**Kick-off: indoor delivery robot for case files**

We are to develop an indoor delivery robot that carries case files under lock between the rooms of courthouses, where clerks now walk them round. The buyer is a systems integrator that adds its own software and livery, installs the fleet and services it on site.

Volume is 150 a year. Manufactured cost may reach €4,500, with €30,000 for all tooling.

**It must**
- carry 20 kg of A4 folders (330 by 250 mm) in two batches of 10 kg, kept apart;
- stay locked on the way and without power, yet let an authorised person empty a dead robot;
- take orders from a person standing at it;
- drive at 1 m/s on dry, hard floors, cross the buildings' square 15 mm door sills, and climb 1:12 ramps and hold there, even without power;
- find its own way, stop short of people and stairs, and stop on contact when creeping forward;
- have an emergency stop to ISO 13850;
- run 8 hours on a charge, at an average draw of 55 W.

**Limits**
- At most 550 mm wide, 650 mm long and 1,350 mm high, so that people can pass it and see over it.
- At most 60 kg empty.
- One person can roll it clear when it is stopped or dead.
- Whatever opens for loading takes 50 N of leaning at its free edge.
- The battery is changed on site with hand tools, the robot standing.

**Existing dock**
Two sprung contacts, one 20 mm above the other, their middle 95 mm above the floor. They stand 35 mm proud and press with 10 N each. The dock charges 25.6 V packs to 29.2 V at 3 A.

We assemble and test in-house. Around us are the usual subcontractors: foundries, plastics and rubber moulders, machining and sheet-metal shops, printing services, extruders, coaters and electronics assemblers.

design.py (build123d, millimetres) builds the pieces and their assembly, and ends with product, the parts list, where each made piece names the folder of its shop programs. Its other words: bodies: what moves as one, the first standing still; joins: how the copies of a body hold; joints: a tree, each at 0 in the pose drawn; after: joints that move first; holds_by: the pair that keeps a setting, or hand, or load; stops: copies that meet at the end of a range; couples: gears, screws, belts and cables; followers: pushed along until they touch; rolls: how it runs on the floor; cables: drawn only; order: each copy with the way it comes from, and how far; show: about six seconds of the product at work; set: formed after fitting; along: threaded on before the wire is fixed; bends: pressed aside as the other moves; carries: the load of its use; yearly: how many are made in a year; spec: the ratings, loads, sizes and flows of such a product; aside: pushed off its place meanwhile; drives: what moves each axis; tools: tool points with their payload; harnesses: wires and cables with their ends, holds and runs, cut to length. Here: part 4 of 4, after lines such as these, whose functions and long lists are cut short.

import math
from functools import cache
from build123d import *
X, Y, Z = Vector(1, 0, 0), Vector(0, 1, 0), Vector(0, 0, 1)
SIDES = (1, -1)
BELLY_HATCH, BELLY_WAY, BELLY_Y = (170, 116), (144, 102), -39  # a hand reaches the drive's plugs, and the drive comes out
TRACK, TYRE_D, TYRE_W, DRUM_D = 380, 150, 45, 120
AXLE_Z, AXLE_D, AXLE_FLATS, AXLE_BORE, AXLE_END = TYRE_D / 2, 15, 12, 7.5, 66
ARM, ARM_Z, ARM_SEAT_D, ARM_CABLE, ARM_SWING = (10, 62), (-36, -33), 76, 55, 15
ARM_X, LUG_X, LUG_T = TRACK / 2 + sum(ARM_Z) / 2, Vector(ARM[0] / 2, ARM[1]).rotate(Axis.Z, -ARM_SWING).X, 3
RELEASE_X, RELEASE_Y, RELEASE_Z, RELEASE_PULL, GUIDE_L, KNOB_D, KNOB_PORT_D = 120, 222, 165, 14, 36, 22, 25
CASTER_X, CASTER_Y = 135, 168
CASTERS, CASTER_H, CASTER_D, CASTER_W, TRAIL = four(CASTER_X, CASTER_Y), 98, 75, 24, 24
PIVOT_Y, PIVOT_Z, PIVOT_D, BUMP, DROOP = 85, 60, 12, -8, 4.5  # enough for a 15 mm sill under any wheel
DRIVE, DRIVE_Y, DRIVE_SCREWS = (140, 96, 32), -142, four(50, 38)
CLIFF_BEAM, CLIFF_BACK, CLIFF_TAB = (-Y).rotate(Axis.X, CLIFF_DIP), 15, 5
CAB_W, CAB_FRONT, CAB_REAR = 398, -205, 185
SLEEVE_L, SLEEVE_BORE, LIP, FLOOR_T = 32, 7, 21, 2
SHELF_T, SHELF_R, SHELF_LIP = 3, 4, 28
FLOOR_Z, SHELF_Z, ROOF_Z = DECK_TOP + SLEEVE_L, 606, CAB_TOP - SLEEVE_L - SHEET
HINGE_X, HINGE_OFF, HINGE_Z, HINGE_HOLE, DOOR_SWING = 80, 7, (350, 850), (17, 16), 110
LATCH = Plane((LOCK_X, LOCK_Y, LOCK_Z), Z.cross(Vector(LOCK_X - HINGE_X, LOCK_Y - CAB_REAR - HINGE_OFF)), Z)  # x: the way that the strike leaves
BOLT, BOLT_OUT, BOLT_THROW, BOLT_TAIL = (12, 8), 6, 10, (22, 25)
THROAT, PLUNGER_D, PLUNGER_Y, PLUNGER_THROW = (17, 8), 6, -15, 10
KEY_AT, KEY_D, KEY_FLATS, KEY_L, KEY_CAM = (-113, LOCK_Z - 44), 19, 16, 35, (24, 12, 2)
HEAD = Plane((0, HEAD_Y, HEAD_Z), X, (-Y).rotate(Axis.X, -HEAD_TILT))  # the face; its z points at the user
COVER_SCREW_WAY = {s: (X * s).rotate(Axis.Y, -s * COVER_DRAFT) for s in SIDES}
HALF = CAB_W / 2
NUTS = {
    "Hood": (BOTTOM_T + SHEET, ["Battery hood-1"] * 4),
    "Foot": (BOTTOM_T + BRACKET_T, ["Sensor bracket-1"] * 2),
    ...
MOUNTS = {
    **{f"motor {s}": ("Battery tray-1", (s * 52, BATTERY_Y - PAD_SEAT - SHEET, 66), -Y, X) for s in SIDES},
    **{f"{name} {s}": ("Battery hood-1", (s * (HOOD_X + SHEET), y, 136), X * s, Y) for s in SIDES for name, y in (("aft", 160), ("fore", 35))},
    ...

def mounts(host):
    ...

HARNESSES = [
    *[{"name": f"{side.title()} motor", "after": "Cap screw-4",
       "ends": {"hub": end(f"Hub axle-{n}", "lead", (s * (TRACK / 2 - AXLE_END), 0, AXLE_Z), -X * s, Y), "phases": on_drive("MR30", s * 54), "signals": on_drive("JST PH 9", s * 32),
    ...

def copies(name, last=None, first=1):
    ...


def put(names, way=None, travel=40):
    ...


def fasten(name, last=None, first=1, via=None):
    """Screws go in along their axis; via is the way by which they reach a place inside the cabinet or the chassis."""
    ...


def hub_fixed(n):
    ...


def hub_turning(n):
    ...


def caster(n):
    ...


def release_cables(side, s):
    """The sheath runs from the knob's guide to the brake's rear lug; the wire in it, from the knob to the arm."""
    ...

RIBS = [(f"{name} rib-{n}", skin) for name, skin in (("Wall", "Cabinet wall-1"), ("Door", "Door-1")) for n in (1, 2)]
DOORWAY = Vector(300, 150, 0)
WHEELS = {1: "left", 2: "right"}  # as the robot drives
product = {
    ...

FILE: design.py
    "bodies": {
        "frame": ["Bottom plate-1"],
        **{f"{side} rocker": [f"Rocker-{n}", f"Axle cap-{n}", f"Caster stem-{n}", *copies("Bush", 2 * n, 2 * n - 1), *copies("Cap screw", 2 * n, 2 * n - 1), *hub_fixed(n)]
           for n, side in WHEELS.items()},
        **{f"{side} wheel": hub_turning(n) for n, side in WHEELS.items()},
        **{f"{side} {body}": [f"{piece}-{n}"] for n, side in WHEELS.items() for body, piece in (("brake arm", "Hub brake arm"), ("knob", "Release knob"))},
        **{f"caster fork {n}": [f"Caster fork-{n}", *copies("Sill shoe", 2 * n, 2 * n - 1), *copies("Shoe screw", 2 * n, 2 * n - 1)] for n in range(1, 5)},
        **{f"caster wheel {n}": [f"Caster wheel-{n}"] for n in range(1, 5)},
        "door": ["Door-1", "Strike-1", "Door pull-1", *copies("Door rib", 2), *copies("Hinge plate", 4, 3), *copies("Door leaf", 2), *copies("Hinge rivet", 4), "Key lock-1", "Key nut-1"],
        "bolt": ["Lock bolt-1"],
        "plunger": ["Lock plunger-1"],
        "key": ["Key plug-1", "Key cam-1", "Cam screw-1"],
    },
    "joins": [
        *[[skirt, "Bottom plate-1", "weld"] for skirt in copies("Skirt", 2)],  # MIG stitches
        *[[piece, "Cabinet wall-1", "weld"] for piece in ("Cabinet floor-1", "Roof-1")],  # spot welds
        ["Strike-1", "Door-1", "weld"], ["Battery tray-1", "Battery hood-1", "weld"],  # spot welds
        *[[piece, other, "weld"] for n, (piece, skin) in enumerate(RIBS, 1) for other in (skin, f"Hinge plate-{n}")],  # TIG stitches
        *[[piece, "Cabinet wall-1", "weld"] for piece in ("Sill-1", "Header-1")],  # TIG butt welds, ground flush
        ["Sill-1", "Cabinet floor-1", "weld"], ["Header-1", "Roof-1", "weld"],  # spot welds
        *[[edge, "Top plate-1", "weld"] for edge in copies("Top edge", 2)],  # TIG stitches underneath
        [*copies("Top edge", 2), "weld"],  # TIG butt weld, ground flush
        *[[f"Hinge rivet-{k + 1}", f"Hinge plate-{(k // 2 + 2) % 4 + 1}", "stake"] for k in range(8)],
        ["Contact strip-1", "Bumper-1", "glue"], ["Bumper-1", "Skirt-1", "glue"], ["Rear contact strip-1", "Rear bumper-1", "glue"], ["Rear bumper-1", "Skirt-2", "glue"],
        ["Light strip-1", "Bottom plate-1", "glue"], *[[piece, "Front cover-1", "glue"] for piece in ("Slot liner-1", "Depth window-1", "Cover locator-1")],
        ["Door cushion-1", "Cabinet wall-1", "glue"], ["Upper cushion-1", "Cabinet wall-1", "glue"], ["Battery pad-1", "Battery tray-1", "glue"], ["Display-1", "Bezel-1", "glue"],
        *[[cleat, "Column cover-1", "glue"] for cleat in copies("Column cleat", 6)],
        *[[copy, "Head shell-1", "glue"] for copy in copies("Speaker", 2) + copies("Antenna", 2)],
        *[[f"Tie mount-{n}", host, "glue"] for n, (host, *_) in enumerate(MOUNTS.values(), 1)],
        *[[bush, f"Rocker-{k // 2 + 1}", "press"] for k, bush in enumerate(copies("Bush", 4))],
        *[[standoff, "Board tray-1" if k < 8 else "Hatch-1", "press"] for k, standoff in enumerate(copies("Standoff", 12))],
        *[[f"{name} nut-{n}", host, "press"] for name, (_, hosts) in NUTS.items() for n, host in enumerate(hosts, 1)],
        *[[copy, host, "press"] for name, count, host in (("Deck nut", 6, "Deck-1"), ("Droop nut", 2, "Bottom plate-1"), ("Mast nut", 8, "Head bracket-1"), ("Top stud", 4, "Top plate-1"))
          for copy in copies(name, count)],
        # the inserts are knurled and melted in
        *[[copy, f"{name}-1", "press"] for name in ("Neck", "Bezel") for copy in copies(f"{name} insert", 4)],
        *[[f"Cleat insert-{n}", f"Column cleat-{n}", "press"] for n in range(1, 7)],
        ["Lead bushing-1", "Bottom plate-1", "press"],  # ribs on its shank hold it
        ["Power switch-1", "Service panel-1", "snap"],  # its spring wings are left out
        ["Door pull-1", "Door-1", "snap"],
    ],
    "joints": [
        # The floor holds each rocker level, between its drive wheel and its caster
        *[joint for side, s in zip(WHEELS.values(), SIDES) for joint in (
            {"name": f"{side} suspension", "type": "hinge", "on": "frame", "moves": f"{side} rocker", "at": [s * CASTER_X, PIVOT_Y, PIVOT_Z], "axis": [1, 0, 0], "range": [BUMP, DROOP], "holds_by": "load"},
            {"name": f"{side} wheel", "type": "hinge", "on": f"{side} rocker", "moves": f"{side} wheel", "at": [s * TRACK / 2, 0, AXLE_Z], "axis": [1, 0, 0]})],
        *[joint for (n, side), s in zip(WHEELS.items(), SIDES) for joint in (
            {"name": f"{side} release", "type": "slide", "on": "frame", "moves": f"{side} knob", "at": [s * RELEASE_X, RELEASE_Y, RELEASE_Z], "axis": [0, 1, 0], "range": [0, RELEASE_PULL],
             "holds_by": [f"Release guide-{n}", f"Release knob-{n}"]},
            {"name": f"{side} brake arm", "type": "hinge", "on": f"{side} rocker", "moves": f"{side} brake arm", "at": [s * ARM_X, 0, AXLE_Z], "axis": [-1, 0, 0], "range": [0, ARM_SWING]})],
        *[joint for n, ((x, y), host) in enumerate(zip(CASTERS, ("left rocker", "right rocker", "frame", "frame")), 1) for joint in (
            {"name": f"swivel {n}", "type": "hinge", "on": host, "moves": f"caster fork {n}", "at": [x, y, CASTER_H - 10], "axis": [0, 0, 1]},
            {"name": f"caster {n}", "type": "hinge", "on": f"caster fork {n}", "moves": f"caster wheel {n}", "at": [x, y + TRAIL, CASTER_D / 2], "axis": [1, 0, 0]})],
        {"name": "latch", "type": "slide", "on": "frame", "moves": "bolt", "at": list(LATCH.origin), "axis": list(LATCH.y_dir), "range": [0, BOLT_THROW]},
        {"name": "door", "type": "hinge", "on": "frame", "moves": "door", "at": [HINGE_X, CAB_REAR + HINGE_OFF, HINGE_Z[0]], "axis": [0, 0, 1], "range": [0, DOOR_SWING],
         "after": {"latch": BOLT_THROW}, "holds_by": ["Fixed leaf-1", "Door leaf-1"]},
        {"name": "plunger", "type": "slide", "on": "frame", "moves": "plunger", "at": list(LATCH.from_local_coords((0, PLUNGER_Y, 0))), "axis": list(LATCH.x_dir), "range": [0, PLUNGER_THROW]},
        {"name": "key", "type": "hinge", "on": "door", "moves": "key", "at": [HALF, *KEY_AT], "axis": [-1, 0, 0], "range": [0, 90],
         "after": {"latch": BOLT_THROW}, "holds_by": ["Key lock-1", "Key plug-1"]},
    ],
    "couples": [{"follows": f"{side} brake arm", "drive": f"{side} release", "ratio": ARM_SWING / RELEASE_PULL, "cable": True} for side in WHEELS.values()],
    "cables": [cable for side, s in zip(WHEELS.values(), SIDES) for cable in release_cables(side, s)],
    "bends": [[f"Droop stop-{n}", f"Rocker-{n}"] for n in WHEELS],
    "followers": [{"joint": "plunger", "between": ["Lock plunger-1", "Strike-1"], "toward": 1}],
    "stops": [
        *[{"joint": f"{side} suspension", "at": angle, "between": [f"Rocker-{n}", stop]} for n, side in WHEELS.items() for stop, angle in (("Bottom plate-1", DROOP), (f"Bump stop-{n}", BUMP))],
        *[{"joint": f"{side} release", "at": end, "between": [f"Release knob-{n}", f"Release guide-{n}"]} for n, side in WHEELS.items() for end in (0, RELEASE_PULL)],
        *[{"joint": "latch", "at": end, "between": ["Lock bolt-1", "Lock-1"]} for end in (0, BOLT_THROW)],
        *[{"joint": "door", "at": 0, "between": ["Door-1", flange]} for flange in ("Cabinet floor-1", "Roof-1")],
        {"joint": "door", "at": DOOR_SWING, "between": ["Door leaf-1", "Fixed leaf-1"]},
    ],
    "drives": [
        # 1.2 m/s, reached at 0.5 m/s2; 0.8 m/s down ramps and 0.5 m/s over sills, mapped or not. Peak torque gives 187 N, where the laden casters ask 105 N at a 15 mm sill.
        *[{"joint": f"{side} wheel", "by": [f"Hub stator-{n}", f"Hub magnets-{n}"], "rated": 3.5, "peak": 7, "speed": 917, "brake": True} for n, side in WHEELS.items()],
        {"joint": "latch", "by": ["Lock-1", "Lock bolt-1"], "rated": 5, "peak": 8, "speed": 50},
    ],
    "rolls": {"along": [0, -1, 0], "wheels": [[f"{side} wheel", f"Tyre-{n}"] for n, side in WHEELS.items()] + [[f"caster {n}", f"Caster wheel-{n}"] for n in range(1, 5)]},
    "tools": [{"on": bay, "at": [0, (CAB_FRONT + CAB_REAR) / 2, z], "payload_kg": 10} for bay, z in (("Cabinet floor-1", FLOOR_Z + FLOOR_T), ("Shelf-1", SHELF_Z + SHELF_T))],
    "carries": [{"on": [bay], "newtons": 100} for bay in ("Cabinet floor-1", "Shelf-1")],
    "harnesses": HARNESSES,
    "order": [
        put("Bottom plate-1"), put("Skirt-1", -Y, 300), put("Skirt-2", Y, 300), put("Lead bushing-1", Z), put("Light strip-1", -Z),
        *[{"group": name.lower(), "steps": [put(f"{name}-1"), put(f"{switch}-1", -Z)]} for name, switch in (("Bumper", "Contact strip"), ("Rear bumper", "Rear contact strip"))],
        put("@bumper", -Y, 300), put("@rear bumper", Y, 300), put(copies("Droop nut", 2), -Z), put(copies("Droop stop", 2), Z), *[caster(n) for n in range(1, 5)],
        *[{"group": f"{side} rocker", "steps": [
            put(f"Rocker-{n}"), put(f"Bush-{2 * n - 1}", X * s), put(f"Bush-{2 * n}", -X * s), put(f"Clevis-{n}", -Z, 60),
            put(f"Pivot screw-{n}", X * s, 80), put(f"Pivot nut-{n}", -X * s), put(f"@caster {n}", -Z, 120)]}
          for (n, side), s in zip(WHEELS.items(), SIDES)],
        put("@left rocker", Z, 120), put("@right rocker", Z, 120), fasten("Clevis screw"), put(copies("Post", 6), Z), fasten("Bottom screw", 6),
        put("Motor drive-1") | {"path": [[0, BELLY_Y - DRIVE_Y, 0], [0, 0, -60]]}, fasten("Drive screw"),
        {"group": "battery box", "steps": [
            put("Battery hood-1"), put("Battery tray-1", -Z), put(copies("Hood nut", 4), Z, 150), put(copies("Panel nut", 4), -Y, 230),
            put("Battery pad-1", Z, 150), *mounts("Battery hood-1"), *mounts("Battery tray-1")]},
        put("@battery box", Z, 170), fasten("Hood screw"),
        *[put([*hub_fixed(n), *hub_turning(n), f"Hub brake arm-{n}"], -Z, 160) for n in WHEELS], put(copies("Axle cap", 2), -Z, 80), fasten("Cap screw", via=Z * -50),
        put("Battery-1", Y, 260),
        {"group": "board tray", "steps": [
            put("Board tray-1"), put(copies("Standoff", 8) + copies("Spacer", 4), -Z), fasten("Tray screw"), put(["Power board-1", "Control board-1"], Z, 100), fasten("Board screw", 8)]},
        put("@board tray") | {"path": [[0, 0, 12], [0, -280, 0]]}, fasten("Bottom screw", first=7),
        {"group": "sensors", "steps": [
            put("Sensor bracket-1"), put(copies("Foot nut", 2), Z, 20), put(copies("Ultrasonic pair", 2) + ["Dock receiver-1"], -Y), fasten("Module screw"),
            put("Depth camera-1", Z), fasten("Camera screw"), put(copies("Cliff sensor", 2), CLIFF_BEAM), fasten("Cliff screw"), *mounts("Sensor bracket-1")]},
        {"group": "service panel", "steps": [
            put("Service panel-1"), put(["Contact block-1", "Rear receiver-1"], Y), fasten("Block screw"), fasten("Receiver screw"),
            put(copies("Bar sleeve", 2), Y), put(copies("Contact bar", 2), Y), fasten("Bar screw"),
            put(["Power switch-1", "Charging socket-1"], Y), put("Socket nut-1", -Y)]},
        put("@sensors") | {"path": [[0, 0, 12], [0, -120, 0]]}, fasten("Foot screw"), put("@service panel", Y, 80), fasten("Panel screw"),
        *[{"group": f"side bracket {n}", "steps": [
            put(f"Side bracket-{n}"), put([f"Bracket nut-{n}", f"Bracket nut-{n + 2}"], -Z), put(copies("Cover nut", 6 * n, 6 * n - 5), -way, 45)]}
          for n, way in enumerate(COVER_SCREW_WAY.values(), 1)],
        {"group": "closing plate", "steps": [
            put("Closing plate-1"), put(copies("Plate grommet", 2), Z), put(copies("Spacer", 8, 5), Z), fasten("Spacer screw"),
            put("Lidar-1", Z, 80), fasten("Lidar screw"), put("Computer-1", Z, 80), fasten("Computer screw"), put("Pull strap-1", Z, 80), fasten("Strap screw"),
            put(copies("Spacer", 10, 9) + copies("Caster riser", 2) + copies("Release bracket", 2), -Z), fasten("Closing screw", 2), fasten("Riser screw"), fasten("Release screw"),
            put(copies("Bump stop", 2), -Z, 80), *[put([f"Release guide-{n}", f"Release knob-{n}"], Y, 60) for n in WHEELS], put(copies("Release nut", 2), -Y, 50),
            put("@side bracket 1", -Z), put("@side bracket 2", -Z), fasten("Bracket screw"), *mounts("Closing plate-1")]},
        put("@closing plate", Z, 200), fasten("Closing screw", first=3),
        put("@caster 3", -Z, 120), put("@caster 4", -Z, 120), put("Belly hatch-1", -Z), fasten("Belly screw"),
        {"group": "deck", "steps": [
            put("Deck-1"), put(copies("Deck nut", 6), -Z), put("Deck grommet-1", Z), *mounts("Deck-1"), put("Spine-1", Z), fasten("Spine screw")]},
        put("@deck", Z), fasten("Deck screw"), put("Rim-1", Z, 720), fasten("Rim screw"), put(copies("Sleeve", 6), Z),
        {"group": "shelf", "steps": [
            put("Shelf-1"), put(copies("Shelf nut", 2), Y, 10), put(copies("Shelf nut", 4, 3), -Y, 10), put("Shelf grommet-1", Z),
            put(["Lock-1", "Lock bolt-1", "Lock plunger-1"], -Z), fasten("Lock screw")]},
        {"group": "hatch", "steps": [put("Hatch-1"), put(copies("Standoff", 12, 9), -Z), put("Lock board-1", Z), fasten("Board screw", first=9)]},
        *[{"group": f"rib {n}", "steps": [put(piece), put(f"Hinge plate-{n}", Y)]} for n, (piece, _) in enumerate(RIBS, 1)],
        {"group": "cabinet", "steps": [
            put("Cabinet wall-1"), put("@rib 1", -Z, 120), put("@rib 2", Z, 120), put("Cabinet floor-1", -Z), put("Roof-1", Z), put(["Sill-1", "Header-1"], X, 130),
            put(copies("Hatch nut", 2), Z), put(copies("Bay nut", 4), -Z), put("Sheet grommet-1", Z),
            put("@shelf", X, 420), fasten("Shelf screw", 2), fasten("Shelf screw", first=3),
            put(["Door cushion-1", "Upper cushion-1"], X, 80), *mounts("Cabinet wall-1"), put("@hatch") | {"path": [[0, 0, -25], [220, 0, 0]]}, fasten("Hatch screw")]},
        put("@cabinet") | {"path": [[0, 0, 35], [0, 480, 0]]}, fasten("Floor bolt", 5, via=X * 400),
        put("Floor bolt-6") | {"path": [[0, 0, 110], [0, -60, 0], [400, 0, 0]]},
        put("Floor hatch-1") | {"path": [[0, 0, 20], [0, -60, 0], [400, 0, 0]]}, fasten("Bay screw", via=X * 400),
        {"group": "mast", "steps": [put("Head bracket-1"), put(copies("Mast nut", 8), -Y)]},
        put("@mast", Z, 120), fasten("Mast screw", via=DOORWAY), *mounts("Head bracket-1"),
        {"group": "column", "steps": [put("Column cover-1"), put(copies("Column cleat", 6), Y), put(copies("Cleat insert", 6), Y)]},
        put("@column", -Y, 80), fasten("Column screw", via=DOORWAY), put(copies("Sleeve", 10, 7), Z),
        {"group": "top", "steps": [put("Top plate-1"), put("Top edge-1", -Z), put("Top edge-2", -Z), put(copies("Top stud", 4), Z, 50), put("Cabinet socket-1", Z), put("Socket nut-2", -Z)]},
        put("@top", Z, 160), put(copies("Top nut", 4), -Z),
        {"group": "neck", "steps": [
            put("Neck-1"), put(copies("Neck insert", 4), HEAD.z_dir, 60), put(["Neck camera-1", "Neck button-1"], -Y),
            *[put(f"Neck nut-{n}") | {"path": [[0, 11, 0], [0, 0, rise]]} for n, rise in ((2, 120), (1, -60))]]},
        put("@neck", Z, 120), fasten("Neck screw"),
        {"group": "head", "steps": [
            put("Head shell-1"), put("Stop button-1", -HEAD.z_dir), put(["Stop nut-1", *copies("Speaker", 2), *copies("Antenna", 2)], HEAD.z_dir, 60), put("Lead grommet-1", X)]},
        put("@head", HEAD.z_dir, 80), fasten("Head screw", via=HEAD.z_dir * 50),
        {"group": "face", "steps": [put("Bezel-1"), put(copies("Bezel insert", 4), -HEAD.z_dir), put("Display-1", HEAD.z_dir)]},
        put("@face", HEAD.z_dir, 60), fasten("Bezel screw", via=HEAD.z_dir * -50),
        {"group": "door", "steps": [
            put("Door-1"), put("@rib 3", -Z, 120), put("@rib 4", Z, 120), put("Strike-1", -X, 130), put("Door pull-1", X),
            put(["Key lock-1", "Key plug-1"], X, 50), put("Key nut-1", -X, 130), put("Key cam-1", -X, 100), fasten("Cam screw", via=X * -80),
            *[put([f"Fixed leaf-{n}", f"Door leaf-{n}"], Y) for n in (1, 2)], put(copies("Hinge rivet", 4), Y)]},
        put("@door", LATCH.x_dir, 160) | {"aside": {"Lock bolt-1": list(LATCH.y_dir * BOLT_THROW)}}, put(copies("Hinge rivet", 8, 5), Y),
        {"group": "front cover", "steps": [put("Front cover-1"), put("Slot liner-1", Z), put(["Depth window-1", "Cover locator-1"], Y)]},
        put("@front cover", -Y, 300), put("Rear cover-1", Y, 300), fasten("Cover screw", 6), fasten("Cover screw", first=7),
    ],
    "show": [
        {"light": True, "seconds": 0.3},
        {"move": {"roll": 500}, "seconds": 1.6},
        {"move": {"latch": BOLT_THROW}, "seconds": 0.2},
        {"move": {"door": 100}, "seconds": 1.2},
        {"move": {"door": 0}, "seconds": 1.1},
        {"move": {"latch": 0}, "seconds": 0.2},
        {"move": {f"swivel {n}": 180 for n in range(1, 5)}, "seconds": 0.5},
        {"move": {"roll": 0}, "seconds": 1.4},
    ],
    "spec": {"size": [None, None, 1200], "grams": 50000, "volts": 25.6, "watts": 55, "run_hours": 8},
}
